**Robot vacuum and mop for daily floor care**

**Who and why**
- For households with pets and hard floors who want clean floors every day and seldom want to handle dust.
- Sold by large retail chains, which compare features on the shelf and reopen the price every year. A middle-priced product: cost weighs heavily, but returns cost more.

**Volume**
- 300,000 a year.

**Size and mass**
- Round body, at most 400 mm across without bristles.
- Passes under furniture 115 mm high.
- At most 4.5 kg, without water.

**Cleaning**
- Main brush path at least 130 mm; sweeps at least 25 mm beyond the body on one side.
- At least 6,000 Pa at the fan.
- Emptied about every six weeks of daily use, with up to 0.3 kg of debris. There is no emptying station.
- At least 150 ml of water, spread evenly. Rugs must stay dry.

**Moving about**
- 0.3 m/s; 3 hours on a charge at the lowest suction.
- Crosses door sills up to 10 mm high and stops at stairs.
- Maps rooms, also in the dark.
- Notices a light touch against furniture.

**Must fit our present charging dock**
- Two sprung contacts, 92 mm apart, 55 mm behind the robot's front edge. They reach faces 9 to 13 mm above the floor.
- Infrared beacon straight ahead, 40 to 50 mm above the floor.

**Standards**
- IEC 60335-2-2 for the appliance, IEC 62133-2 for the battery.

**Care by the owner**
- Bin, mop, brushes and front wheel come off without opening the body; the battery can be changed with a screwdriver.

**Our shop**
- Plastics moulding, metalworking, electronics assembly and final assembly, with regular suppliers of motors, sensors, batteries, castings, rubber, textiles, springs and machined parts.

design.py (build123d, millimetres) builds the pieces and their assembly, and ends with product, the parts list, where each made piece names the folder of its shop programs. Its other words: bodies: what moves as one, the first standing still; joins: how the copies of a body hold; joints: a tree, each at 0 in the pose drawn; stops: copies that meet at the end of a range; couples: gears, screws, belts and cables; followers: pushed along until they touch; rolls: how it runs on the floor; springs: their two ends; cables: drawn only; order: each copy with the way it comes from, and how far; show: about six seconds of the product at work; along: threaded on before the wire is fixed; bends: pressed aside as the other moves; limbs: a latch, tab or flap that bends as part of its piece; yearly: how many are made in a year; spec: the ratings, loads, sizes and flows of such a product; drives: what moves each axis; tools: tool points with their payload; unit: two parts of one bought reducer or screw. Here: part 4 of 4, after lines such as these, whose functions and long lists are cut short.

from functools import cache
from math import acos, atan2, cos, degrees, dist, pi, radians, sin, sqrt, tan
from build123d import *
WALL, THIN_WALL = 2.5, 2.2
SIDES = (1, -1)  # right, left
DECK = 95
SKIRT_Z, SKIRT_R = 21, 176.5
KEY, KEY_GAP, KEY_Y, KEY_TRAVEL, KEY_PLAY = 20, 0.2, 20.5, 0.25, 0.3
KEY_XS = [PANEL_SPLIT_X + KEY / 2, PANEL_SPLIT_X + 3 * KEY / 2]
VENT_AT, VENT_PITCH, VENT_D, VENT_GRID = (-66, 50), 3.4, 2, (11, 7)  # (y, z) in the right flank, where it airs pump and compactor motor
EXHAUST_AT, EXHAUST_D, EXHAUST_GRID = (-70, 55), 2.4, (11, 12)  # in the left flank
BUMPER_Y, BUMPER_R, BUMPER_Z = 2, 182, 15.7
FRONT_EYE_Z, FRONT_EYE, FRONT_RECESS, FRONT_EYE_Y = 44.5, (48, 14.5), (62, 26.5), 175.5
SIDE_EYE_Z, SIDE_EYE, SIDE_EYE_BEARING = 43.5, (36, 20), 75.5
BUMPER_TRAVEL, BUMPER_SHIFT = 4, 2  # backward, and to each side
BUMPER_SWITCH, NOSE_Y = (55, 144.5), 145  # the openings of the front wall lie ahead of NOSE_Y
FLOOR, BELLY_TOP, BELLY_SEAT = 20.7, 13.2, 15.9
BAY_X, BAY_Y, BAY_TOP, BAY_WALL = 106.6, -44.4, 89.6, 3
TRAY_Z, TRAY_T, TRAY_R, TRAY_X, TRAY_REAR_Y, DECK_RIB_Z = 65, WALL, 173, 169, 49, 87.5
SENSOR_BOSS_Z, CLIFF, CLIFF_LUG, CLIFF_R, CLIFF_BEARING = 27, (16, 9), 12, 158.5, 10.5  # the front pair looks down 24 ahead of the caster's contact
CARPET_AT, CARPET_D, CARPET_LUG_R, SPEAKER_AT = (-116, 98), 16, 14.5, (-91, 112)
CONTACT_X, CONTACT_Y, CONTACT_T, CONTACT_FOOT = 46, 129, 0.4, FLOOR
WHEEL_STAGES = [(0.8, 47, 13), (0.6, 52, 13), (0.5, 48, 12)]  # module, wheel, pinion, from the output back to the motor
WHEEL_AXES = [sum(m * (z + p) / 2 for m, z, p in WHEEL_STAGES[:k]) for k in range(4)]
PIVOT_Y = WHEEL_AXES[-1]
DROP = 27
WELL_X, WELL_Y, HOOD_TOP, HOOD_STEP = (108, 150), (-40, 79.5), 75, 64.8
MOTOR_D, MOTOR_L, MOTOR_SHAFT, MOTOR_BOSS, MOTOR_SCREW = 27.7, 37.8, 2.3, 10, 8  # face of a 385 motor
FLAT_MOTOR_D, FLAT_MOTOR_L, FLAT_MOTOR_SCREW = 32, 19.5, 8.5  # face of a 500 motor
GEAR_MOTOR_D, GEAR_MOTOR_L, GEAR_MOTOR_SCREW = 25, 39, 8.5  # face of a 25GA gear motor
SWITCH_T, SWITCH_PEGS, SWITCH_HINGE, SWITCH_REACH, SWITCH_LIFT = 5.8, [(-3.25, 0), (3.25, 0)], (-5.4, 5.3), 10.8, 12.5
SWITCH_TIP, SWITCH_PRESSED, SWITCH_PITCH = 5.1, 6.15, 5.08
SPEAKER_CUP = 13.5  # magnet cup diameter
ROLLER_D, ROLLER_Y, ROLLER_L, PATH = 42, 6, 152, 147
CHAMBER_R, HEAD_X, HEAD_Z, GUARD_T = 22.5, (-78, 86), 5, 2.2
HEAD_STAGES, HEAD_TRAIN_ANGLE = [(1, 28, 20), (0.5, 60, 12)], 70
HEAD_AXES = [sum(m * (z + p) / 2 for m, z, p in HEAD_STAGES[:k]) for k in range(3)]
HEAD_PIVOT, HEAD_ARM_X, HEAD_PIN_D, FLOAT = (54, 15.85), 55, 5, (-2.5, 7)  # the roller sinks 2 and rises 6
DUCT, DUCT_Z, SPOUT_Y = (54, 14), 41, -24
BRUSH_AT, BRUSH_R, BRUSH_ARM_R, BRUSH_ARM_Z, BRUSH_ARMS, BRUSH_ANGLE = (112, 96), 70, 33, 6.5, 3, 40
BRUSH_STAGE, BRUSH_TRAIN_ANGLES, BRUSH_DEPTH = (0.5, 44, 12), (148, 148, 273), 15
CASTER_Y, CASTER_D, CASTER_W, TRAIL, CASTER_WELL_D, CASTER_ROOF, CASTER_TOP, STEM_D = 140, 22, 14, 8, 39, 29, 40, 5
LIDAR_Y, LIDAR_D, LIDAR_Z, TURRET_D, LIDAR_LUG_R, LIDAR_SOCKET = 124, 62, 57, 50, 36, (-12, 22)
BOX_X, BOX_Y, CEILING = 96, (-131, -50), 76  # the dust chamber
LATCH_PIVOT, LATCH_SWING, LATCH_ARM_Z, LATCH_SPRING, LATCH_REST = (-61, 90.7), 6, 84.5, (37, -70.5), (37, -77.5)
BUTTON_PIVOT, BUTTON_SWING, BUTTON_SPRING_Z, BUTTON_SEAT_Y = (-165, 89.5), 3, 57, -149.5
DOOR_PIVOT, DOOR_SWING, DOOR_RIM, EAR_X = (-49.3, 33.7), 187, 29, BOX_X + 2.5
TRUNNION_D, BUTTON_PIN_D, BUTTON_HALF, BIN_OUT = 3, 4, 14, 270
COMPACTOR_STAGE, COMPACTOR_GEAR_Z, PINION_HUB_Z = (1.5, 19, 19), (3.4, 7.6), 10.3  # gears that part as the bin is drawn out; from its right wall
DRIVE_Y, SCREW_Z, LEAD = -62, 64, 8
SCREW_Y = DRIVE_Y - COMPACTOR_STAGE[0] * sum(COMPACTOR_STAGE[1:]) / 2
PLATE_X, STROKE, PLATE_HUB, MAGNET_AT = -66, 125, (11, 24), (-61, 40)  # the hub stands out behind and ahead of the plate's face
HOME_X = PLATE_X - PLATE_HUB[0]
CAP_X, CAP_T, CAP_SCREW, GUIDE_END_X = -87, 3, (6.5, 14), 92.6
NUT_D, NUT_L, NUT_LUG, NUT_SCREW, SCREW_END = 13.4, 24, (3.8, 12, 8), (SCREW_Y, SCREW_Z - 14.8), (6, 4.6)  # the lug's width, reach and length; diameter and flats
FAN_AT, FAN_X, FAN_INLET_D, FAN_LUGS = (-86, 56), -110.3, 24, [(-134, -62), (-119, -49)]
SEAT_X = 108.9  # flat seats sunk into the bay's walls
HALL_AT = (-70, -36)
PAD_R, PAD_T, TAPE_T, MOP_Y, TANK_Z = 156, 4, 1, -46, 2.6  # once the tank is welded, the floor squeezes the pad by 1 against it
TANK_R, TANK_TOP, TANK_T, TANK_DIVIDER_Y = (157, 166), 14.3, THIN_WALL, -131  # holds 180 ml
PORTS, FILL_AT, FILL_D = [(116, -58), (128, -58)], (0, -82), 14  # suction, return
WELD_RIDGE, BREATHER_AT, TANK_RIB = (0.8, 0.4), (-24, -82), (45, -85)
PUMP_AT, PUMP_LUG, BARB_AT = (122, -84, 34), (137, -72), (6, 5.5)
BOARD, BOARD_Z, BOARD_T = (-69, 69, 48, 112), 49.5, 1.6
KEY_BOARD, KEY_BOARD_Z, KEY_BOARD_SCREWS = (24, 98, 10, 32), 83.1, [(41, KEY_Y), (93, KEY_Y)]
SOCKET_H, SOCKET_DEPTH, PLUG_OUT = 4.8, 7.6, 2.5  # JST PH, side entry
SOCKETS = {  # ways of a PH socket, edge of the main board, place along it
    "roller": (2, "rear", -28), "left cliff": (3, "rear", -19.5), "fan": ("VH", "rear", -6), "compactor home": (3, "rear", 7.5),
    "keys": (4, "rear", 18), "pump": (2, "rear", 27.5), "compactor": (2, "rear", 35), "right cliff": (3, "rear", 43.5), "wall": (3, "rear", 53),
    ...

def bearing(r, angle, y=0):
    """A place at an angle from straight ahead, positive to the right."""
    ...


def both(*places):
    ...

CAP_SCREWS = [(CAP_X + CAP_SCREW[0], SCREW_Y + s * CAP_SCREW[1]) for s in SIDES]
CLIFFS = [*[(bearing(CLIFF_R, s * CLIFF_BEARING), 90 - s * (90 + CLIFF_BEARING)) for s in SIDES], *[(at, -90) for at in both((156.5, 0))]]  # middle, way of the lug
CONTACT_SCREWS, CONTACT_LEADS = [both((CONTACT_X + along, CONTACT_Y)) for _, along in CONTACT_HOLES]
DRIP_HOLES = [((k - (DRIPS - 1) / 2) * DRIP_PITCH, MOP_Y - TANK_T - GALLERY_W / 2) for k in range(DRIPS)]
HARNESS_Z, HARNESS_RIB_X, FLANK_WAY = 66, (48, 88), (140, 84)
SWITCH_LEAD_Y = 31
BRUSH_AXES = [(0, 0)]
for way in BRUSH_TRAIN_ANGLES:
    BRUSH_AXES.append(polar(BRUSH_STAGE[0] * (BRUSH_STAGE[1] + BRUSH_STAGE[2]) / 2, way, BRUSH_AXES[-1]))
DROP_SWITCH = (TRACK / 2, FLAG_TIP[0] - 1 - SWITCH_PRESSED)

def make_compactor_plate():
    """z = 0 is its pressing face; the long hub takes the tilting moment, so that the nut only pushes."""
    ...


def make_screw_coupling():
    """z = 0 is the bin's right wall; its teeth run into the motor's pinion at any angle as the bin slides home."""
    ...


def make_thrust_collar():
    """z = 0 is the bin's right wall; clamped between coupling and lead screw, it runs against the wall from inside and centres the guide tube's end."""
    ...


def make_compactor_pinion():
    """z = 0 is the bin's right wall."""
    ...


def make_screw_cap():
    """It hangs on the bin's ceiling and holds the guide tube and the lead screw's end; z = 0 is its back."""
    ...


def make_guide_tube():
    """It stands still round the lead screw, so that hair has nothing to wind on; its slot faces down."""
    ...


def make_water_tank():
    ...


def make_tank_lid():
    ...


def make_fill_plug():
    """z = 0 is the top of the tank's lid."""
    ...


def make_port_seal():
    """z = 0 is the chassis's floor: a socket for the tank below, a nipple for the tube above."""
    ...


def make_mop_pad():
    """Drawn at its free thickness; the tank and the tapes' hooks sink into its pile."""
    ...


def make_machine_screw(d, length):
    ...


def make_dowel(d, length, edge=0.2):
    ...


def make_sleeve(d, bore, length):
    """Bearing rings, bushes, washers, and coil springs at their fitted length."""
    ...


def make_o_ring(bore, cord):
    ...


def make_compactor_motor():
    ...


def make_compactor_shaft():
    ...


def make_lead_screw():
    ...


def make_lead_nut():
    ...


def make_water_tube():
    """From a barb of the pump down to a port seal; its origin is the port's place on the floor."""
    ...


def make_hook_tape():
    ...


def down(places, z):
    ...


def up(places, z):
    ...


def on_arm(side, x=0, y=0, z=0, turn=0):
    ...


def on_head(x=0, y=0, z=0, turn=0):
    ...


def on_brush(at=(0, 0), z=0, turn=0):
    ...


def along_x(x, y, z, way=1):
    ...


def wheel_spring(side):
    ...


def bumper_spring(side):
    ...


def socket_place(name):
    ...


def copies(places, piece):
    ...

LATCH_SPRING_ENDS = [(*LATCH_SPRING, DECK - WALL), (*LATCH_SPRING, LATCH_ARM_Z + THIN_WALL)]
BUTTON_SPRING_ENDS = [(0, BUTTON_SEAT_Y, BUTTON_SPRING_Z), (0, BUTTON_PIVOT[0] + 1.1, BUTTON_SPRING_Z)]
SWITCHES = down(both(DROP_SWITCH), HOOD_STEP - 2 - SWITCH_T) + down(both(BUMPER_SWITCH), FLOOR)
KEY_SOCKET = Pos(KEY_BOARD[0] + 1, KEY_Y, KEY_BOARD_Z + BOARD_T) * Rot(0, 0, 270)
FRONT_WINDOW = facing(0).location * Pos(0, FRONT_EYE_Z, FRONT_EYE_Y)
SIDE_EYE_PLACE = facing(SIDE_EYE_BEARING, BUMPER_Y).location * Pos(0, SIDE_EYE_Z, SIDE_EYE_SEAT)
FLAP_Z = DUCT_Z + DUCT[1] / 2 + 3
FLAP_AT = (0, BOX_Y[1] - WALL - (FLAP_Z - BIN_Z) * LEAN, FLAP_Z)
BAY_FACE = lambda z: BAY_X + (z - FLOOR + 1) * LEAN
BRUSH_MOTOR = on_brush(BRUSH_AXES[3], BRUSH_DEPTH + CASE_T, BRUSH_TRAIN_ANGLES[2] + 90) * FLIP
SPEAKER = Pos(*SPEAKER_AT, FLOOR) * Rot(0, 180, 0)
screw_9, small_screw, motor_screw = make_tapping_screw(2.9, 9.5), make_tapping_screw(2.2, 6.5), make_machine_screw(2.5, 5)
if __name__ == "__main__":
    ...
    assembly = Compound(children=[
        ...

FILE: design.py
        along_x(PLATE_X, 0, 0) * make_compactor_plate(),  # Compactor plate-1
        along_x(PLATE_X - 7, *MAGNET_AT) * make_dowel(10, 5),  # Plate magnet-1
        along_x(HOME_X, SCREW_Y, SCREW_Z) * make_lead_nut(),  # Lead nut-1
        along_x(HOME_X, *NUT_SCREW, -1) * make_sleeve(9, 3.2, 0.8),  # Nut washer-1
        along_x(HOME_X - 0.8, *NUT_SCREW, -1) * screw_9,  # Nut screw-1
        along_x(0, SCREW_Y, SCREW_Z) * make_lead_screw(),  # Lead screw-1
        along_x(0, SCREW_Y, SCREW_Z) * make_guide_tube(),  # Guide tube-1
        along_x(CAP_X, SCREW_Y, SCREW_Z) * make_screw_cap(),  # Screw cap-1
        *copies(up(CAP_SCREWS, CEILING - WALL), screw_9),  # Cap screw
        along_x(BOX_X, SCREW_Y, SCREW_Z) * make_screw_coupling(),  # Screw coupling-1
        along_x(BOX_X, SCREW_Y, SCREW_Z) * make_thrust_collar(),  # Thrust collar-1
        along_x(BOX_X + 0.9, SCREW_Y, SCREW_Z) * make_o_ring(10, 1.5),  # Coupling seal-1
        along_x(BOX_X - 2, SCREW_Y, SCREW_Z) * make_machine_screw(3, 6),  # Coupling screw-1
        along_x(BOX_X, DRIVE_Y, SCREW_Z) * make_compactor_pinion(),  # Compactor pinion-1
        along_x(SEAT_X, DRIVE_Y, SCREW_Z, -1) * make_compactor_motor(),  # Compactor motor-1
        along_x(SEAT_X, DRIVE_Y, SCREW_Z, -1) * make_compactor_shaft(),  # Compactor motor shaft-1
        *copies([along_x(BAY_FACE(SCREW_Z) - 0.02, DRIVE_Y + s * GEAR_MOTOR_SCREW, SCREW_Z, -1) for s in SIDES], make_machine_screw(3, 5)),  # Compactor motor screw
        Location() * make_water_tank(),  # Water tank-1
        Location() * make_tank_lid(),  # Tank lid-1
        Pos(*FILL_AT, TANK_TOP + TANK_T) * make_fill_plug(),  # Fill plug-1
        Pos(*BREATHER_AT, TANK_TOP + TANK_T) * make_dowel(8, 0.3, 0.05),  # Vent membrane-1
        *copies(down(PORTS, FLOOR), make_port_seal()),  # Port seal
        *copies(down(PORTS, FLOOR), make_water_tube()),  # Water tube
        *copies(down(both((60, -80)) + [(0, -128)], TANK_Z - TAPE_T), make_hook_tape()),  # Hook tape
        Location() * make_mop_pad(),  # Mop pad-1
    ])


# The product

X, Y, Z = (1, 0, 0), (0, 1, 0), (0, 0, 1)
LEFT, BACK, BELOW = (-1, 0, 0), (0, -1, 0), (0, 0, -1)
WHITE, GREY, DARK, BLACK, GREEN, NATURAL = "#f1f1f1 plastic", "#8c8e8f plastic", "#4a4c4f plastic", "black plastic", "#2f8f55 plastic", "#ece7d8 plastic"
POM = "acetal (POM)"
SHEATH, POLES = "black rubber", [(1, "red rubber"), (-1, "blue rubber")]
HANDS = list(zip(SIDES, ("right", "left"), (1, 2)))


def made(material, finish, *names, **more):
    return {name: {"folder": name.lower().replace(" ", "_"), "material": material, "finish": finish, **more} for name in names}


def standard(size, *names):
    return {name: {"bought": size} for name in names}


def unit(sold_as, material, finish, grams, **more):
    return {"bought": sold_as, "material": material, "finish": finish, "grams": grams, **more}


def face_threads(d, pitch, at):
    return [{"male": False, "d": d, "pitch": pitch, "from": [s * at, 0, 0], "to": [s * at, 0, -4]} for s in SIDES]


def numbered(name, *numbers):
    return [f"{name}-{n}" for n in numbers]


def series(name, first, last):
    return numbered(name, *range(first, last + 1))


def point(place, *at):
    return tuple((place * Pos(*at or (0, 0, 0))).position)


def hinge(name, on, at, axis, moves=None, **more):
    return {"name": name, "type": "hinge", "on": on, "moves": moves or name, "at": at, "axis": axis, **more}


def slide(name, on, at, axis, travel, **more):
    return {"name": name, "type": "slide", "on": on, "moves": name, "at": at, "axis": axis, "range": [0, travel], **more}


def train(joints, stages, gears):
    """Couples of a spur train, from its output back to the motor."""
    return [{"follows": joints[k + 1], "drive": joints[k], "ratio": -wheel / pinion, "between": [gears[k + 1], gears[k]]} for k, (_, wheel, pinion) in enumerate(stages)]


def stops(joint, *ends):
    return [{"joint": joint, "at": at, "between": [a, b]} for at, a, b in ends]


def put(names, way=None, travel=40, **more):
    return {"put": [names] if isinstance(names, str) else names, **({"from": way, "travel": travel} if way else {}), **more}


def group(name, *steps):
    return {"group": name, "steps": list(steps)}


def plug(name):
    """The copy that is this socket's plug."""
    ways = SOCKETS[name][0]
    return "Fan plug-1" if ways == "VH" else f"{ {2: 'Two', 3: 'Three', 4: 'Four', 7: 'Seven'}[ways]} way plug-{[n for n in SOCKETS if SOCKETS[n][0] == ways].index(name) + 1}"


def cable(d, finish, *corners, end_on="frame"):
    """Straight runs between the corners, bent to 3.3 diameters; only the last point moves with the body that it ends on."""
    corners = [Vector(c) for c in corners]
    ways = [(b - a).normalized() for a, b in zip(corners, corners[1:])]
    through = [(corners[0], ways[0])]
    for corner, before, after in zip(corners[1:], ways, ways[1:]):
        leg = 3.3 * d * tan(radians(before.get_angle(after)) / 2)
        through += [(corner - before * leg, before), (corner + after * leg, after)]
    through.append((corners[-1], ways[-1]))
    bodies = ["frame"] * (len(through) - 1) + [end_on]
    return {"d": d, "finish": finish, "through": [[body, tuple(at), tuple(way)] for body, (at, way) in zip(bodies, through)]}


def lead(name, d, run, *corners, pin=0, finish=SHEATH, **more):
    """A cable that leaves a plug of the main board and runs straight out before its first bend."""
    start = [point(socket_place(name), pin, -PLUG_OUT - out, SOCKET_H / 2) for out in (0, run)[:1 + bool(run)]]
    return cable(d, finish, *start, *corners, **more)


def harness(name, d, lane, *corners):
    """A lead that crosses the cleaning head and runs along the bay's wall, in the notches of its ribs."""
    x, y = SOCKETS[name][2], BAY_Y + 5.3 + 3 * lane
    return lead(name, d, 8, (x, 20, HARNESS_Z), (x, y, HARNESS_Z), *[(c[0], y, HARNESS_Z) if len(c) == 1 else c for c in corners])


def twin(route, apart=0, bends=0):
    """Two single cores side by side along a cable's way; over its last bends they part to terminals that lie apart along x."""
    points = route["through"]
    aside = lambda k, way: Vector(apart / 2, 0, 0) if bends and k >= len(points) - 2 * bends - 1 else 0.36 * (Vector(1, 1, 1) - Vector(way) * sum(way))
    return [{"d": 1, "finish": finish, "through": [[body, tuple(Vector(at) + s * aside(k, way)), way] for k, (body, at, way) in enumerate(points)]} for s, finish in POLES]


def hand_cables(s, hand):
    encoder, switch_z = point(on_arm(s, PIVOT_Y + 9.3, 6, -MOTOR_L - 5.5)), HOOD_STEP - 2 - SWITCH_T / 2
    switch_x, bump_x, plug_x = s * DROP_SWITCH[0], s * BUMPER_SWITCH[0], SOCKETS[f"{hand} bumper"][2]
    cliff_x, cliff, contact = SOCKETS[f"{hand} front cliff"][2], bearing(CLIFF_R, s * (CLIFF_BEARING - 1)), CONTACT_LEADS[s < 0]
    return [
        lead(f"{hand} wheel", 3, 0, (*encoder[:2], BOARD_Z + 4), encoder, end_on=f"{hand} arm"),
        *twin(lead(f"{hand} wheel", 1.6, 5, (s * 79, 68, 61), (s * 102, 41, 61), (s * 102, SWITCH_LEAD_Y, 80), (switch_x, SWITCH_LEAD_Y, 80), (switch_x, SWITCH_LEAD_Y, switch_z), (switch_x, DROP_SWITCH[1] - 5, switch_z), pin=5), 2 * SWITCH_PITCH, 2),
        lead(f"{hand} front cliff", 2, 10, (cliff_x, 123.5, 39), (*cliff, 39), (*cliff, SENSOR_BOSS_Z + 2)),
        *twin(lead(f"{hand} bumper", 1.6, 10, (plug_x, 123.5, 38), (bump_x, BUMPER_SWITCH[1] - 3.5, 38), (bump_x, BUMPER_SWITCH[1] - 3.5, FLOOR + 3.5)), 2 * SWITCH_PITCH, 1),
        lead("dock", 1.3, 8, (SOCKETS["dock"][2] + 4 * s, 123, 43), (*contact, 35), (*contact, CONTACT_FOOT + CONTACT_T), pin=-s, finish=dict(POLES)[s])]


def wheel_bodies(hand, n):
    side = hand.title()
    return {
        f"{hand} arm": [f"{side} arm-1", f"{side} arm cover-1", f"Wheel motor-{n}", *series("Gear case screw", 3 * n - 2, 3 * n), *[c for name in ("Motor screw", "Gear pin") for c in series(name, 2 * n - 1, 2 * n)],
                        f"Gear bearing outer-{n}", f"Wheel bearing outer-{n}"],
        f"{hand} wheel": [f"Output gear-{n}", f"Wheel-{n}", f"Tyre-{n}", f"Hub screw-{n}", f"Gear bearing inner-{n}", f"Wheel bearing inner-{n}"],
        f"{hand} second gear": [f"Second gear-{n}"], f"{hand} first gear": [f"First gear-{n}"], f"{hand} rotor": [f"Wheel motor shaft-{n}", f"Motor pinion-{n}"],
        f"{hand} drop lever": [f"Microswitch lever-{n}"], f"{hand} bump lever": [f"Microswitch lever-{n + 2}"]}

def wheel_steps(s, hand, n):
    side, out, inward = hand.title(), (s, 0, 0), (-s, 0, 0)
    rings = lambda name: [f"{name} bearing outer-{n}", f"{name} bearing inner-{n}"]
    return [
        group(f"{hand} wheel", put(f"Wheel-{n}"), put(f"Tyre-{n}", in_place="poured")),  # injected over it
        group(f"{hand} motor", put([f"Wheel motor-{n}", f"Wheel motor shaft-{n}"]), put(f"Motor pinion-{n}", out, 15)),
        group(f"{hand} module", put(f"{side} arm-1"), put(rings("Gear"), out, 22), put(rings("Wheel"), inward, 20), put(f"@{hand} motor", inward),
              put(series("Motor screw", 2 * n - 1, 2 * n), out, 22), put(series("Gear pin", 2 * n - 1, 2 * n), out, 20), put(f"First gear-{n}", out, 20), put(f"Output gear-{n}", out),
              put(f"Second gear-{n}", out, 20), put(f"{side} arm cover-1", out, 15), put(series("Gear case screw", 3 * n - 2, 3 * n), out, 15), put(f"@{hand} wheel", inward, 25), put(f"Hub screw-{n}", inward, 20)),
        group(f"{hand} hood", put(f"{side} hood-1"), put([f"Microswitch-{n}", f"Microswitch lever-{n}"], BELOW), put(f"Switch screw-{n}", BELOW)),
        put(f"@{hand} module", Z, 100), put(f"@{hand} hood", Z, 70), put(numbered("Hood screw", n, n + 2, n + 4), Z, 70), put(f"Wheel spring-{n}", Z)]


WHEEL_MOTOR, ROLLER_MOTOR = "brushed DC motor 385, 12 V 10 W, 9500 rpm, knurled shaft, with Hall encoder", "small brushed DC motor 385, 12 V 10 W, 9500 rpm, knurled shaft"
BRUSH_MOTOR_SOLD, COMPACTOR_MOTOR = "brushed DC motor 500, short can, 12 V 2 W, 7500 rpm, knurled shaft", "gear motor 25 mm, 12 V 2 W, 226:1, 30 rpm, 0.25 N m"
LIDAR, FAN = "2D triangulation lidar, 5 V 1.5 W, with belt motor, 300 rpm", "brushless suction motor with impeller and driver, 12 V 50 W, 41000 rpm, 7000 Pa"
MICROSWITCH, TACT_SWITCH = "subminiature microswitch with lever, 13 x 6, 3 A", "tactile switch 6 x 6 x 5, surface mount, 1.6 N"
LEAD_SCREW, LOUDSPEAKER = "lead screw Tr8 x 8 x 177, stainless, with acetal nut", "small loudspeaker 28 x 5, 8 ohm, 0.5 W"

product = {
    "name": "Robot vacuum and mop with debris compactor",
    "yearly": 300000,
    "pieces": {
        **made("PC-ABS", WHITE, "Chassis", "Key", "Bumper", "Bumper strip", "Bottom cover", "Battery door"),
        **made("ABS", WHITE, "Top cover", "Bin", "Bin lid", "Bin door"),
        **made("ABS", "#cfcfcd plastic", "Woven panel"),
        **made("ABS", "#f6f6f6 plastic", "Smooth panel"),
        **made("ABS", GREY, "Bin latch", "Door button", "Roller guard", "Head housing", "Water tank", "Tank lid"),
        **made("PC-ABS", GREY, "Wheel"),
        **made("ABS", DARK, "Lidar tray", "Right hood", "Left hood", "Exhaust duct"),
        **made("PA6-GF30", DARK, "Right arm", "Left arm", "Right arm cover", "Left arm cover", "Head gear cover", "Brush case", "Brush lid"),
        **made("PC", "#140f0f plastic", "Front window", "Side window"),
        **made(POM, NATURAL, "Motor pinion", "Second gear", "Roller gear", "Brush spindle", "Screw coupling", "Thrust collar", "Caster fork"),
        **made("PA6", NATURAL, "First gear", "Output gear", "Head gear", "Brush gear", "Screw cap"),
        **made("sintered steel", "steel", "Compactor pinion"),
        **made(POM, GREEN, "Roller cap"),
        **made("PA6", GREEN, "Drive plug", "Idle plug", "Compactor plate"),
        **made("PA6", BLACK, "Caster roller"),
        **made("TPU", GREEN, "Brush hub"),
        **made("TPE", "black rubber", "Tyre"),
        **made("rubber EPDM", "#2f8f55 rubber", "Roller sleeve"),
        **made("rubber EPDM", "black rubber", "Bellows", "Inlet flap", "Squeegee"),
        **made("silicone", "grey rubber", "Fill plug", "Port seal"),
        **made("foam", "#303030 foam", "Door gasket", "Inlet gasket", "Filter gasket", "Fan gasket", "Exhaust foam", "Battery pad"),
        **made("felt", "grey felt", "Hair seal"),
        **made("fabric", "#b9d22c fabric", "Mop pad"),
        **made("aluminium 6063-T6", "aluminium", "Roller tube", "Guide tube"),
        **made("cold-heading steel C10C", "zinc steel", "Caster stem"),
        **made("phosphor bronze", "nickel", "Charging contact"),
        **made("spring steel", "steel", "Wheel spring"),
        **made("stainless steel 304", "stainless steel", "Bumper spring", "Latch spring", "Button spring"),
        **made("FR4", "green", "Main board", "Key board"),
        **standard("TAPPING 2.9x9.5", "Cover screw", "Belly screw", "Tray screw", "Unit screw", "Hub screw", "Hood screw", "Lidar screw", "Nut screw", "Cap screw"),
        **standard("TAPPING 2.2x9.5", "Brush screw"),
        **standard("TAPPING 2.9x22", "Brush case screw"),
        **standard("TAPPING 2.2x6.5", "Board screw", "Key board screw", "Gear case screw"),
        **standard("TAPPING 2.2x5", "Contact screw"),
        **standard("TAPPING 2x10", "Switch screw"),
        **standard("ISO7045 M2.5x5", "Motor screw"),  # all machine screws come coated with thread lock
        **standard("ISO7045 M3x6", "Coupling screw"),
        **standard("ISO7045 M3x5", "Compactor motor screw"),
        **standard("ISO2338 2x16", "Gear pin"),
        **standard("BEARING 6800", "Gear bearing outer", "Gear bearing inner"),
        **standard("BEARING 688", "Wheel bearing outer", "Wheel bearing inner"),
        **standard("BEARING 686", "Roller bearing outer", "Roller bearing inner"),
        **standard("ORING 10x1.5", "Coupling seal"),
        **standard("MAGNET 10x5", "Plate magnet"),
        **{name: unit(f"countersunk tapping screw 2.9 x {length}, ISO 7050", "steel", "zinc steel", grams, threads=[{"male": True, "d": 2.9, "pitch": -1.1, "from": [0, 0, -1.7], "to": [0, 0, -length]}])
           for name, length, grams in (("Post screw", 13, 0.5), ("Strip screw", 9.5, 0.4))},
        "Caster clip": unit("round wire snap ring for a shaft 5, wire 0.6", "spring steel", "blackened steel", 0.03, flexible=True),
        "Caster pin": unit("half-length grooved pin 3 x 20, steel, ISO 8741", "mild steel", "zinc steel", 1.1),
        "Door pin": unit("grooved pin 3 x 10, round head, steel, ISO 8746", "mild steel", "zinc steel", 0.73),
        "Nut washer": unit("large washer M3, 3.2 x 9 x 0.8, stainless, ISO 7093", "stainless steel 304", "stainless steel", 0.35),
        "Brush bush": unit("sintered bronze bush 6 x 10 x 6", "sintered bronze", "bronze", 2),
        "Wheel motor": unit(WHEEL_MOTOR, "steel", "zinc steel", 80, threads=face_threads(2.5, 0.45, MOTOR_SCREW)),
        "Wheel motor shaft": unit(WHEEL_MOTOR, "steel", "steel", 0.5),
        "Roller motor": unit(ROLLER_MOTOR, "steel", "zinc steel", 75, threads=face_threads(2.5, 0.45, MOTOR_SCREW)),
        "Roller motor shaft": unit(ROLLER_MOTOR, "steel", "steel", 0.5),
        "Brush motor": unit(BRUSH_MOTOR_SOLD, "steel", "zinc steel", 45, threads=face_threads(2.5, 0.45, FLAT_MOTOR_SCREW)),
        "Brush motor shaft": unit(BRUSH_MOTOR_SOLD, "steel", "steel", 0.4),
        "Compactor motor": unit(COMPACTOR_MOTOR, "steel", "zinc steel", 68, threads=face_threads(3, 0.5, GEAR_MOTOR_SCREW)),
        "Compactor motor shaft": unit(COMPACTOR_MOTOR, "steel", "steel", 1.2),
        "Lead screw": unit(LEAD_SCREW, "stainless steel 304", "stainless steel", 54, threads=[{"male": False, "d": 3, "pitch": 0.5, "from": [0, 0, BOX_X - 3.5], "to": [0, 0, BOX_X - 11.5]}]),
        "Lead nut": unit(LEAD_SCREW, POM, BLACK, 3.3),
        "Lidar base": unit(LIDAR, "ABS", BLACK, 75),
        "Lidar turret": unit(LIDAR, "ABS", BLACK, 45),
        "Fan housing": unit(FAN, "PC", BLACK, 130),
        "Fan impeller": unit(FAN, "PC", DARK, 15),
        "Pump": unit("diaphragm micropump 12 V 1 W, with check valves", POM, NATURAL, 22),
        "Battery": unit("LiFePO4 battery pack 12.8 V 3000 mAh, 4 cells 26650, with protection, balancing, thermistor and blade receptacle", "PVC", "#2a62b8 plastic", 365),
        "Microswitch": unit(MICROSWITCH, "PBT", BLACK, 0.5),
        "Microswitch lever": unit(MICROSWITCH, "stainless steel 301", "stainless steel", 0.1),
        "Key switch": unit(TACT_SWITCH, "PA6", BLACK, 0.25),
        "Key switch plunger": unit(TACT_SWITCH, POM, GREY, 0.034),
        "Cliff sensor": unit("infrared cliff sensor module 3.3 V", "PC", BLACK, 4),
        "Infrared eye": unit("infrared emitter and receiver module 3.3 V, with 3-way socket", "PC", BLACK, 2),
        "Hall sensor": unit("in-plane Hall switch module 3.3 V, 1.5 mT", "PBT", BLACK, 1),
        "Carpet sensor": unit("ultrasonic floor sensor 16 mm, 3.3 V, with driver", "aluminium", BLACK, 5),
        "Speaker basket": unit(LOUDSPEAKER, "zinc steel", "zinc steel", 5.2),
        "Speaker cone": unit(LOUDSPEAKER, "paper or polyester film", "black", 0.16, flexible=True),
        "Speaker gasket": unit(LOUDSPEAKER, "grey board", "grey", 0.08),
        "Speaker terminals": unit(LOUDSPEAKER, "epoxy board with solder pads", "green", 0.03),
        "Water tube": unit("silicone tube 3 x 5", "silicone", "clear", 0.6, flexible=True),
        "Filter": unit("pleated filter cartridge 62 x 38 x 17 in a soft frame", "TPE", "#e8e8e0 plastic", 14),
        "Bristle tuft": unit("nylon bristle tuft 45 mm, fused root", "PA6", "#26241f plastic", 0.3, flexible=True),
        "Hook tape": unit("hook and loop tape 25 x 90", "fabric", "grey fabric", 1.2),
        "Vent membrane": unit("self-adhesive vent 8, ePTFE on a polyester fleece, passes air and holds water", "fabric", "white", 0.02),
        "Fan plug": unit("JST VH 4-way side-entry header with plug, 10 A", "PA6", NATURAL, 2),
        "Battery connector": unit("battery blade connector, 7 ways at 2.54, 4 A a blade", "PBT", BLACK, 1.5),
        **{f"{name} way plug": unit(f"JST PH {ways}-way side-entry header with plug, 2 A", "PA6", NATURAL, 0.15 * ways) for name, ways in (("Two", 2), ("Three", 3), ("Four", 4), ("Seven", 7))},
    },
    "bodies": {
        "frame": ["Chassis-1"],
        **wheel_bodies("right", 1), **wheel_bodies("left", 2),
        "caster": ["Caster fork-1", "Caster stem-1", "Caster clip-1", "Caster pin-1"],
        "caster roller": ["Caster roller-1"],
        "head": ["Head housing-1", "Head gear cover-1", "Roller motor-1", "Roller cap-1", "Roller guard-1", "Squeegee-1", "Gear pin-5", *series("Gear case screw", 7, 9), *series("Motor screw", 5, 6), *series("Roller bearing outer", 1, 2)],
        "roller": ["Roller gear-1", "Roller tube-1", "Roller sleeve-1", "Drive plug-1", "Idle plug-1", *series("Hair seal", 1, 2), *series("Roller bearing inner", 1, 2)],
        "head gear": ["Head gear-1"],
        "roller rotor": ["Roller motor shaft-1", "Motor pinion-3"],
        "side brush": ["Brush spindle-1", "Brush hub-1", "Brush screw-1", *series("Bristle tuft", 1, BRUSH_ARMS)],
        "brush second gear": ["Brush gear-1"],
        "brush first gear": ["Brush gear-2"],
        "brush rotor": ["Brush motor shaft-1", "Motor pinion-4"],
        "lidar": ["Lidar turret-1"],
        "fan": ["Fan impeller-1"],
        "bumper": ["Bumper-1", "Bumper strip-1", "Front window-1", "Side window-1", *series("Infrared eye", 1, 2), *series("Strip screw", 1, 6)],
        "home key": ["Key-1", "Key switch plunger-1"],
        "power key": ["Key-2", "Key switch plunger-2"],
        "bin": ["Bin-1", "Bin lid-1", "Filter-1", "Inlet flap-1", "Guide tube-1", "Screw cap-1", *series("Cap screw", 1, 2), "Coupling seal-1", "Latch spring-1", "Button spring-1", *series("Door pin", 1, 2)],
        "bin latch": ["Bin latch-1"],
        "door button": ["Door button-1"],
        "bin door": ["Bin door-1", "Door gasket-1"],
        "compactor": ["Compactor plate-1", "Lead nut-1", "Nut washer-1", "Nut screw-1", "Plate magnet-1"],
        "lead screw": ["Lead screw-1", "Thrust collar-1", "Screw coupling-1", "Coupling screw-1"],
        "compactor pinion": ["Compactor motor shaft-1", "Compactor pinion-1"],
    },
    "joins": [
        *[[a, b, "glue"] for a, b in (
            ("Woven panel-1", "Top cover-1"), ("Smooth panel-1", "Top cover-1"), ("Front window-1", "Bumper-1"), ("Side window-1", "Bumper-1"), ("Speaker gasket-1", "Chassis-1"),
            ("Battery pad-1", "Chassis-1"), ("Filter gasket-1", "Chassis-1"), ("Exhaust foam-1", "Exhaust duct-1"), ("Fan gasket-1", "Fan housing-1"), ("Door gasket-1", "Bin door-1"), ("Inlet gasket-1", "Bellows-1"),
            ("Inlet flap-1", "Bin-1"), ("Plate magnet-1", "Compactor plate-1"), ("Hair seal-1", "Idle plug-1"), ("Hair seal-2", "Drive plug-1"), ("Roller sleeve-1", "Roller tube-1"),
            ("Drive plug-1", "Roller tube-1"), ("Idle plug-1", "Roller tube-1"), ("Infrared eye-1", "Front window-1"), ("Infrared eye-2", "Side window-1"),
            ("Exhaust duct-1", "Fan housing-1"), ("Squeegee-1", "Roller guard-1"), ("Vent membrane-1", "Tank lid-1"), ("Compactor pinion-1", "Compactor motor shaft-1"), *[(c, "Water tank-1") for c in series("Hook tape", 1, 3)])],
        *[[c, "Mop pad-1", "sew"] for c in series("Hook tape", 1, 3)],  # the hooks hold in the pad's loops, and it peels off
        *[[a, b, "press"] for a, b in (
            ("Bellows-1", "Chassis-1"), ("Port seal-1", "Chassis-1"), ("Port seal-2", "Chassis-1"),
            ("Motor pinion-1", "Wheel motor shaft-1"), ("Motor pinion-2", "Wheel motor shaft-2"), ("Motor pinion-3", "Roller motor shaft-1"), ("Motor pinion-4", "Brush motor shaft-1"),
            *[(c, f"{hand.title()} arm-1") for _, hand, n in HANDS for c in (*series("Gear pin", 2 * n - 1, 2 * n), f"Gear bearing outer-{n}", f"Wheel bearing outer-{n}")],
            *[(f"{name} bearing inner-{n}", f"Output gear-{n}") for name in ("Gear", "Wheel") for n in (1, 2)],
            ("Gear pin-5", "Head housing-1"), ("Gear pin-6", "Brush case-1"), ("Gear pin-7", "Brush case-1"), ("Brush bush-1", "Brush case-1"),
            ("Roller bearing outer-1", "Head housing-1"), ("Roller bearing outer-2", "Roller cap-1"), ("Roller bearing inner-1", "Roller gear-1"), ("Roller bearing inner-2", "Idle plug-1"),
            ("Caster stem-1", "Caster fork-1"), ("Caster pin-1", "Caster fork-1"),
            ("Guide tube-1", "Screw cap-1"), ("Filter-1", "Bin-1"), ("Door pin-1", "Bin-1"), ("Door pin-2", "Bin-1"), ("Fill plug-1", "Tank lid-1"), *[(f"Water tube-{n}", end) for n in (1, 2) for end in ("Pump-1", f"Port seal-{n}")])],
        *[[f"Tyre-{n}", f"Wheel-{n}", "overmould"] for n in (1, 2)],
        *[["Brush hub-1", c, "overmould"] for c in series("Bristle tuft", 1, BRUSH_ARMS)],
        ["Bin lid-1", "Bin-1", "weld"], ["Tank lid-1", "Water tank-1", "weld"],  # ultrasonic
        ["Roller guard-1", "Head housing-1", "snap"], ["Tank lid-1", "Chassis-1", "snap"], ["Caster clip-1", "Caster stem-1", "snap"],
        *[[plug(name), "Main board-1", "solder"] for name in SOCKETS],  # each is a soldered header with its cable's plug pushed in
        ["Battery connector-1", "Main board-1", "solder"],
        *[[c, "Key board-1", "solder"] for c in ("Four way plug-3", "Key switch-1", "Key switch-2")],
    ],
    "joints": [
        *[joint for s, hand, n in HANDS for joint in (
            hinge(f"{hand} arm", "frame", point(on_arm(s, PIVOT_Y)), X, range=[0, DROP], lifted=True),
            *[hinge(f"{hand} {name}", f"{hand} arm", point(on_arm(s, x)), X) for name, x in zip(("wheel", "second gear", "first gear", "rotor"), WHEEL_AXES)],
            hinge(f"{hand} drop lever", "frame", point(SWITCHES[n - 1], *SWITCH_HINGE, SWITCH_T / 2), BELOW, range=[0, 10.5]),
            hinge(f"{hand} bump lever", "frame", point(SWITCHES[n + 1], *SWITCH_HINGE, SWITCH_T / 2), BELOW, range=[0, 10.5]))],
        hinge("caster", "frame", (0, CASTER_Y, CASTER_ROOF), Z),
        hinge("caster roller", "caster", (0, CASTER_Y - TRAIL, CASTER_D / 2), X),
        hinge("head", "frame", (0, *HEAD_PIVOT), LEFT, range=list(FLOAT), holds_by="load", lifted=True),  # it rides on the floor, where its weight bends the vanes
        *[hinge(name, "head", point(on_head(x)), X) for name, x in zip(("roller", "head gear", "roller rotor"), HEAD_AXES)],
        *[hinge(name, "frame", point(on_brush(at)), Z) for name, at in zip(("side brush", "brush second gear", "brush first gear", "brush rotor"), BRUSH_AXES)],
        hinge("lidar", "frame", (0, LIDAR_Y, TRAY_Z), Z),
        hinge("fan", "frame", (FAN_X, *FAN_AT), X),
        slide("bumper", "frame", (0, BUMPER_R, BUMPER_Z), BACK, BUMPER_TRAVEL),  # it also yaws and shifts aside in its slots
        *[slide(name, "frame", (x, KEY_Y, DECK), BELOW, KEY_TRAVEL, range=[-KEY_PLAY, KEY_TRAVEL]) for name, x in zip(("home key", "power key"), KEY_XS)],  # the upward play is the key's alone, not the plunger's
        slide("bin", "frame", (0, BOX_Y[1], SKIRT_Z), BACK, BIN_OUT, comes_out=True, after={"bin latch": LATCH_SWING}),
        hinge("bin latch", "bin", (0, *LATCH_PIVOT), LEFT, range=[0, LATCH_SWING]),
        hinge("door button", "bin", (0, *BUTTON_PIVOT), X, range=[0, BUTTON_SWING]),
        hinge("bin door", "bin", (0, *DOOR_PIVOT), X, range=[0, DOOR_SWING], lifted=True, holds_by=["Door button-1", "Bin door-1"], after={"bin latch": LATCH_SWING, "bin": BIN_OUT, "door button": BUTTON_SWING}),  # the bin alone is lifted for this
        slide("compactor", "bin", (PLATE_X, SCREW_Y, SCREW_Z), X, STROKE),
        hinge("lead screw", "bin", (0, SCREW_Y, SCREW_Z), X),
        hinge("compactor pinion", "frame", (SEAT_X, DRIVE_Y, SCREW_Z), X),
    ],
    "stops": [
        *[stop for _, hand, _ in HANDS for stop in stops(f"{hand} arm", *[(at, f"{hand.title()} arm cover-1", f"{hand.title()} hood-1") for at in (0, DROP)])],
        *stops("head", (FLOAT[0], "Head housing-1", "Bottom cover-1"), (FLOAT[1], "Head housing-1", "Chassis-1")),
        *stops("bumper", (0, "Bumper strip-1", "Chassis-1"), (BUMPER_TRAVEL, "Bumper strip-1", "Chassis-1")),
        *[stop for n, name in ((1, "home key"), (2, "power key")) for stop in stops(name, (-KEY_PLAY, f"Key-{n}", "Top cover-1"), (KEY_TRAVEL, f"Key switch plunger-{n}", f"Key switch-{n}"))],
        *stops("bin", (0, "Bin-1", "Inlet gasket-1")),
        *stops("bin latch", (0, "Bin latch-1", "Bin-1"), (LATCH_SWING, "Bin latch-1", "Bin-1")),
        *stops("door button", (0, "Door button-1", "Bin-1"), (BUTTON_SWING, "Door button-1", "Bin door-1")),
        *stops("bin door", (0, "Door gasket-1", "Bin-1"), (DOOR_SWING, "Bin door-1", "Bin-1")),
        *stops("compactor", (0, "Lead nut-1", "Screw cap-1"), (STROKE, "Compactor plate-1", "Bin-1")),
    ],
    "couples": [
        *[couple for _, hand, n in HANDS for couple in train([f"{hand} {name}" for name in ("wheel", "second gear", "first gear", "rotor")], WHEEL_STAGES, [f"{name}-{n}" for name in ("Output gear", "Second gear", "First gear", "Motor pinion")])],
        *train(["roller", "head gear", "roller rotor"], HEAD_STAGES, ["Roller gear-1", "Head gear-1", "Motor pinion-3"]),
        *train(["side brush", "brush second gear", "brush first gear", "brush rotor"], [BRUSH_STAGE] * 3, ["Brush spindle-1", "Brush gear-1", "Brush gear-2", "Motor pinion-4"]),
        {"follows": "lead screw", "drive": "compactor", "ratio": -360 / LEAD, "between": ["Lead screw-1", "Lead nut-1"], "unit": True},
        *train(["lead screw", "compactor pinion"], [COMPACTOR_STAGE], ["Screw coupling-1", "Compactor pinion-1"]),
    ],
    "followers": [follower for _, hand, n in HANDS for follower in (
        {"joint": f"{hand} drop lever", "between": [f"Microswitch lever-{n}", f"{hand.title()} arm-1"], "toward": -1},
        {"joint": f"{hand} bump lever", "between": [f"Microswitch lever-{n + 2}", "Bumper-1"], "toward": -1})],
    "springs": [
        *[{"copy": f"Wheel spring-{n}", "from": [f"{hand} arm", wheel_spring(s)[0]], "to": ["frame", wheel_spring(s)[1]]} for s, hand, n in HANDS],
        *[{"copy": f"Bumper spring-{n}", "from": ["frame", bumper_spring(s)[0]], "to": ["bumper", bumper_spring(s)[1]]} for s, _, n in HANDS],
        {"copy": "Latch spring-1", "from": ["bin", LATCH_SPRING_ENDS[0]], "to": ["bin latch", LATCH_SPRING_ENDS[1]]},
        {"copy": "Button spring-1", "from": ["bin", BUTTON_SPRING_ENDS[0]], "to": ["door button", BUTTON_SPRING_ENDS[1]]},
    ],
    "limbs": [{"name": "inlet flap", "of": "Inlet flap-1", "box": [(-DUCT[0], -2 * DUCT[1], -1), (DUCT[0], 0, 1)], "at": (0, FLAP_AT[1] - 0.5, FLAP_Z), "axis": LEFT, "range": [0, 50]}],
    "bends": [["Bellows-1", "Head housing-1"], *[[tuft, wheel] for tuft in series("Bristle tuft", 1, BRUSH_ARMS) for wheel in ("Tyre-1", "Wheel-1")]],
    "rolls": {"along": Y, "wheels": [["right wheel", "Tyre-1"], ["left wheel", "Tyre-2"], ["caster roller", "Caster roller-1"]]},
    "drives": [
        *[{"joint": f"{hand} wheel", "by": [f"Wheel motor-{n}", f"Wheel motor shaft-{n}"], "rated": 0.35, "peak": 0.5, "speed": 490} for _, hand, n in HANDS],
        {"joint": "roller", "by": ["Roller motor-1", "Roller motor shaft-1"], "rated": 0.05, "peak": 0.1, "speed": 7200},
        {"joint": "side brush", "by": ["Brush motor-1", "Brush motor shaft-1"], "rated": 0.06, "peak": 0.15, "speed": 780},
        {"joint": "lidar", "by": ["Lidar base-1", "Lidar turret-1"], "rated": 0.003, "peak": 0.01, "speed": 1800},
        {"joint": "fan", "by": ["Fan housing-1", "Fan impeller-1"], "rated": 0.009, "peak": 0.012, "speed": 246000},
        {"joint": "compactor", "by": ["Compactor motor-1", "Compactor motor shaft-1"], "rated": 40, "peak": 80, "speed": 4},
    ],
    "tools": [{"on": "Bin door-1", "at": (0, sum(BOX_Y) / 2, SKIRT_Z + WALL), "payload_kg": 0.3}],
    # Rails
    #   +BATT  12.8 V from the LiFePO4 pack, 1 A on average at the lowest suction and 7 A at the highest, through the pack's protection, three blades a pole, a 10 A fuse and the main switch
    #          the power key closes that switch and the controller holds it; let go, it cuts every load. The dock's contacts feed the rail and charge the pack through a switch on the board
    #   +5V    1 A from a step-down converter that the controller shuts off in standby: lidar and loudspeaker amplifier
    #   +3V3   0.6 A from a step-down converter: controller with radio, encoders, sensors and keys
    # Drives and inputs, each on the cable of its socket's name; a black cable is sheathed, with a core for each way of its plug
    #   right and left wheel  an H-bridge DRV8871 each, limited to 1 A; Hall encoder and wheel-drop switch (ways 6 and 7) on the same plug
    #   wheel-drop and bumper switches   on their outer terminals, COM and NC: pressed, or with a broken lead, the input goes high
    #   compactor             H-bridge DRV8871, limited to 0.32 A; its Hall switch on "compactor home" also tells that the bin is in
    #   roller, side brush, pump   a low-side MOSFET with a freewheel diode and a shunt each, behind resettable fuses of 1.5, 0.35 and 0.2 A
    #   fan                   its own brushless driver, 4.5 A at most, behind a 6.3 A fuse and a 10 A plug, with a speed input and a tacho output
    #   lidar                 +5V, serial data and its belt motor's PWM; cliff, wall, dock eye, carpet, bumper and keys go to the controller's inputs
    # The product has no stop button: a dropped wheel stops the drivers, and the power key or the watchdog makes the controller open the main switch.
    # The leads of lidar, eyes and keys have service loops, and are plugged in while tray, bumper and top cover are held just off their places.
    "cables": [
        *[wire for s, hand, _ in HANDS for wire in hand_cables(s, hand)],
        lead("carpet", 2, 7, (-62, BOARD[3] + 8.5, 60), (*CARPET_AT, 60), (*CARPET_AT, SENSOR_BOSS_Z + 2)),
        *twin(lead("speaker", 1.6, 12, point(SPEAKER, 0, -9, -24), point(SPEAKER, 0, -9, -3.9)), SPEAKER_CUP / 5, 1),
        *[lead("side brush", 1.3, 8, *[point(BRUSH_MOTOR, *at, -FLAT_MOTOR_L - 1.2) for at in ((4 + 7 * s, 14), (11 * s, 1.2))], pin=-s, finish=finish) for s, finish in POLES],
        lead("lidar", 2.4, 14, (46, 127.5, 50), (46, LIDAR_Y + LIDAR_SOCKET[1], 50), (LIDAR_SOCKET[0] + 20, LIDAR_Y + LIDAR_SOCKET[1], LIDAR_Z - 3), (LIDAR_SOCKET[0] + 3, LIDAR_Y + LIDAR_SOCKET[1], LIDAR_Z - 3)),
        lead("dock eye", 2, 7, (1, 123, 45.5), (1, 132, 45.5), (-22, 132, 45.5), (-22, 154, 45.5), (0, 154, FRONT_EYE_Z), point(FRONT_WINDOW, 0, 0, -4.4), end_on="bumper"),
        *[lead("roller", 1.3, 7, (SOCKETS["roller"][2] - s, 39.5, 80), (SOCKETS["roller"][2] - s, tag[1], 80), (SOCKETS["roller"][2] - s, *tag[1:]), tag, pin=-s, finish=finish, end_on="head")
          for s, finish in POLES for tag in [point(on_head(HEAD_AXES[2], 9 * s, -MOTOR_L - 5))]],
        lead("keys", 2.2, 10, (SOCKETS["keys"][2], 36.5, 76), (-16, 36.5, 76), (-16, KEY_Y, KEY_BOARD_Z + 4), point(KEY_SOCKET, 0, -PLUG_OUT, SOCKET_H / 2)),
        harness("left cliff", 2, 2, (-93,), (-104, -30, 79), (CLIFFS[3][0][0], 0, 79), (*CLIFFS[3][0], SENSOR_BOSS_Z + 2)),
        harness("fan", 3, 1, (-94,), (-108, -33, FLANK_WAY[1]), (5 - FLANK_WAY[0], -33, FLANK_WAY[1]), (5 - FLANK_WAY[0], FAN_AT[0], FLANK_WAY[1]), (5 - FLANK_WAY[0], FAN_AT[0], FAN_AT[1] + 15)),
        harness("compactor home", 2, 0, (HALL_AT[0],), (HALL_AT[0], HALL_AT[1] - 3.3, MAGNET_AT[1] + 3)),
        *twin(harness("pump", 1.6, 0, (93,), (106, -36, FLANK_WAY[1]), (FLANK_WAY[0] - 3, -36, FLANK_WAY[1]), (FLANK_WAY[0] - 3, -85, FLANK_WAY[1]), (PUMP_AT[0], PUMP_AT[1] - 22, 62), (PUMP_AT[0], PUMP_AT[1] - 22, PUMP_AT[2] + 7.8))),
        *twin(harness("compactor", 1.8, 1, (93,), (106, -32, FLANK_WAY[1]), (FLANK_WAY[0] + 2, -32, FLANK_WAY[1]), (SEAT_X + GEAR_MOTOR_L + 1.2, DRIVE_Y, FLANK_WAY[1]), (SEAT_X + GEAR_MOTOR_L + 1.2, DRIVE_Y, SCREW_Z + 9))),
        harness("right cliff", 2, 2, (93,), (104, -28, 79), (CLIFFS[2][0][0], 0, 79), (*CLIFFS[2][0], SENSOR_BOSS_Z + 2)),
        lead("wall", 1.8, 8, (SOCKETS["wall"][2], 6, HARNESS_Z), (92, 6, HARNESS_Z), (104, 9, 79), (155, 9, 79), (155, 9, 44), (155, 23, 44), (155, 23, 60), (155, 40, 60), point(SIDE_EYE_PLACE, 0, 0, -12), point(SIDE_EYE_PLACE, 0, 0, -3), end_on="bumper"),
    ],
    "order": [
        put("Chassis-1"),
        put("Battery pad-1", BELOW),
        put([*series("Cliff sensor", 1, 4), "Hall sensor-1", "Carpet sensor-1", "Pump-1", *series("Port seal", 1, 2), *series("Charging contact", 1, 2)], Z, 90),
        put(series("Contact screw", 1, 2), Z, 80),
        put([f"Speaker {part}-1" for part in ("basket", "cone", "gasket", "terminals")], Z, 60),
        *[put([f"Microswitch-{n}", f"Microswitch lever-{n}"], Z, 80) for n in (3, 4)],
        put(series("Switch screw", 3, 4), Z, 80),
        group("fan", put(["Fan housing-1", "Fan impeller-1"]), put("Fan gasket-1", X, 10)),
        put("@fan", path=[(-1, 0, 0), (0, 0, 80)]),
        put(series("Unit screw", 1, 9), Z, 80),
        group("exhaust", put("Exhaust duct-1"), put("Exhaust foam-1", LEFT, 10)),
        put("@exhaust", LEFT, 50),
        put(series("Water tube", 1, 2), Z, 70),
        put("Filter gasket-1", X),
        put(["Compactor motor-1", "Compactor motor shaft-1"], X),
        put(series("Compactor motor screw", 1, 2), LEFT),
        put("Compactor pinion-1", LEFT),
        group("caster", put("Caster fork-1"), put("Caster stem-1", BELOW), put("Caster roller-1", BELOW), put("Caster pin-1", X), put("Caster clip-1", Z, 10)),
        put("@caster", BELOW, 50),
        *[step for hand in HANDS for step in wheel_steps(*hand)],
        group("brush lid", put(["Brush motor-1", "Brush motor shaft-1"]), put("Motor pinion-4", BELOW, 15), put("Brush lid-1", BELOW, 15), put(series("Motor screw", 7, 8), BELOW, 20)),
        group("brush drive", put("Brush case-1"), put(["Brush bush-1", *series("Gear pin", 6, 7)], Z, 25), put("Brush spindle-1", Z), put("Brush gear-1", Z, 20), put("Brush gear-2", Z, 20), put("@brush lid", Z, 20)),
        put("@brush drive", Z, 80),
        put(series("Brush case screw", 1, 2), Z, 70),
        group("main board", put("Main board-1"), put([plug(name) for name in SOCKETS], Z, 10), put("Battery connector-1", BELOW, 10)),
        put("@main board", Z, 50),
        put(series("Board screw", 1, 4), Z, 50),

        group("lidar", put("Lidar tray-1"), put(["Lidar base-1", "Lidar turret-1"], BELOW), put(series("Lidar screw", 1, 3), BELOW, 20)),
        put("@lidar", Z, 50),
        put(series("Tray screw", 1, 4), Z),
        group("bumper", put("Bumper-1"), put("Front window-1", BACK, 15), put("Side window-1", (*bearing(-1, SIDE_EYE_BEARING), 0), 15), put("Infrared eye-1", BACK, 15), put("Infrared eye-2", (*bearing(-1, SIDE_EYE_BEARING), 0), 15)),
        put(series("Bumper spring", 1, 2), Y),
        put("@bumper", Y, 190),
        put("Bumper strip-1", BELOW, 20),
        put(series("Strip screw", 1, 6), BELOW, 20),
        group("roller motor", put(["Roller motor-1", "Roller motor shaft-1"]), put("Motor pinion-3", LEFT, 15)),
        group("head", put("Head housing-1"), put(["Roller bearing outer-1", "Roller bearing inner-1"], LEFT, 20), put("@roller motor", X, 20), put([*series("Motor screw", 5, 6), "Gear pin-5"], LEFT, 25),
              put("Head gear-1", LEFT, 20), put("Roller gear-1", LEFT, 30), put("Head gear cover-1", LEFT, 10), put(series("Gear case screw", 7, 9), LEFT, 15)),
        put("@head", BELOW, 90),
        put("Bellows-1", BACK),
        put("Inlet gasket-1", BACK),
        put("Bottom cover-1", BELOW, 25),
        put([*series("Belly screw", 1, 4), *series("Post screw", 1, 4)], BELOW, 25),  # the roller motor is now plugged in from above, at the board's open rear edge
        group("key board", put("Key board-1"), *[put([f"Key switch-{n}", f"Key switch plunger-{n}"], Z, 10) for n in (1, 2)], put("Four way plug-3", Z, 10)),
        group("top", put("Top cover-1"), put(series("Key", 1, 2), BELOW, 80), put("@key board", BELOW, 80), put(series("Key board screw", 1, 2), BELOW, 80)),
        put("@top", Z, 80),
        put(series("Cover screw", 1, 6), BELOW, 90),
        put("Woven panel-1", Z, 15),
        put("Smooth panel-1", Z, 15),
        put("Battery-1", BELOW, 45),
        put("Battery door-1", BELOW, 25),
        put(series("Belly screw", 5, 6), BELOW, 25),
        group("roller cap", put("Roller cap-1"), put(["Roller bearing outer-2", "Roller bearing inner-2"], LEFT, 12)),
        group("roller", put("Roller tube-1"), put("Roller sleeve-1", X, 155), put("Drive plug-1", LEFT, 15), put("Idle plug-1", X, 15), put("Hair seal-1", X, 15), put("Hair seal-2", LEFT, 10), put("@roller cap", X, 15)),
        put("@roller", path=[(6.3, 0, 0), (0, 0, -50)]),
        group("guard", put("Roller guard-1"), put("Squeegee-1", Y, 10)),
        put("@guard", BELOW, 25),
        group("side brush", put(series("Bristle tuft", 1, BRUSH_ARMS)), put("Brush hub-1", in_place="poured")),  # injected over them
        put("@side brush", BELOW, 20),
        put("Brush screw-1", BELOW, 20),
        group("plate", put(["Lead screw-1", "Lead nut-1"]), put("Thrust collar-1", X, 15), put("Guide tube-1", X, 185), put("Compactor plate-1", X, 185), put(["Plate magnet-1", "Nut washer-1"], LEFT, 25),
              put("Nut screw-1", LEFT, 25), put("Screw cap-1", LEFT, 15)),
        group("bin door", put("Bin door-1"), put("Door gasket-1", Z, 20)),
        group("bin", put("Bin-1"), put("Inlet flap-1", path=[(0, -5, 0), (0, 0, -35)]), put("@plate", BELOW, 60), put(series("Cap screw", 1, 2), BELOW, 60), put("Coupling seal-1", X, 15), put("Screw coupling-1", X, 20),
              put("Coupling screw-1", X, 20), put("Filter-1", LEFT, 20), put("Door button-1", path=[(0, 10, 0), (0, 0, 75)]), put("Button spring-1", BELOW),
              put("@bin door", BELOW, 30, aside={"Door button-1": (0, 2.5, 0)}), put("Door pin-1", X, 15), put("Door pin-2", LEFT, 15), put("Bin latch-1", Z, 20), put("Latch spring-1", Z, 20), put("Bin lid-1", Z, 15)),
        put("@bin", BACK, 190),
        group("mop", put("Water tank-1"), put("Tank lid-1", Z, 20), put(["Fill plug-1", "Vent membrane-1"], Z, 10), put(series("Hook tape", 1, 3), BELOW, 10), put("Mop pad-1", BELOW, 10)),
        put("@mop", BELOW, 35),
    ],
    "show": [
        {"move": {"roll": 300, "roller": 1440, "side brush": 720, "lidar": 720, "fan": 2880, "inlet flap": 45}, "seconds": 2, "steady": True},
        {"move": {"bumper": BUMPER_TRAVEL}, "seconds": 0.3},
        {"move": {"bumper": 0, "roll": 200, "roller": 2160, "side brush": 1080, "lidar": 1080, "fan": 4320, "inlet flap": 0}, "seconds": 1},
        {"move": {"compactor": STROKE}, "seconds": 1},  # the fan rests while the plate is past the inlet
        {"move": {"compactor": 0}, "seconds": 0.7},
        {"move": {"roll": 0, "roller": 2880, "side brush": 1440, "lidar": 1440, "fan": 5760, "inlet flap": 45}, "seconds": 1.2},
    ],
    "spec": {"size": [358, 359, 101], "grams": 3830, "volts": 12.8, "run_hours": 3,
             "flows": [{"of": "air", "in": (0, ROLLER_Y - 12, HEAD_Z - 1), "out": (-sqrt((SKIRT_R - 2) ** 2 - EXHAUST_AT[0] ** 2), EXHAUST_AT[0], EXHAUST_AT[1] + VENT_PITCH / 2), "open": {"inlet flap": 45}},
                       {"of": "water", "in": (*PORTS[0], TANK_TOP - 4), "out": (*DRIP_HOLES[0], TANK_Z + TANK_T - 0.5), "bore": 1.2}]},
}
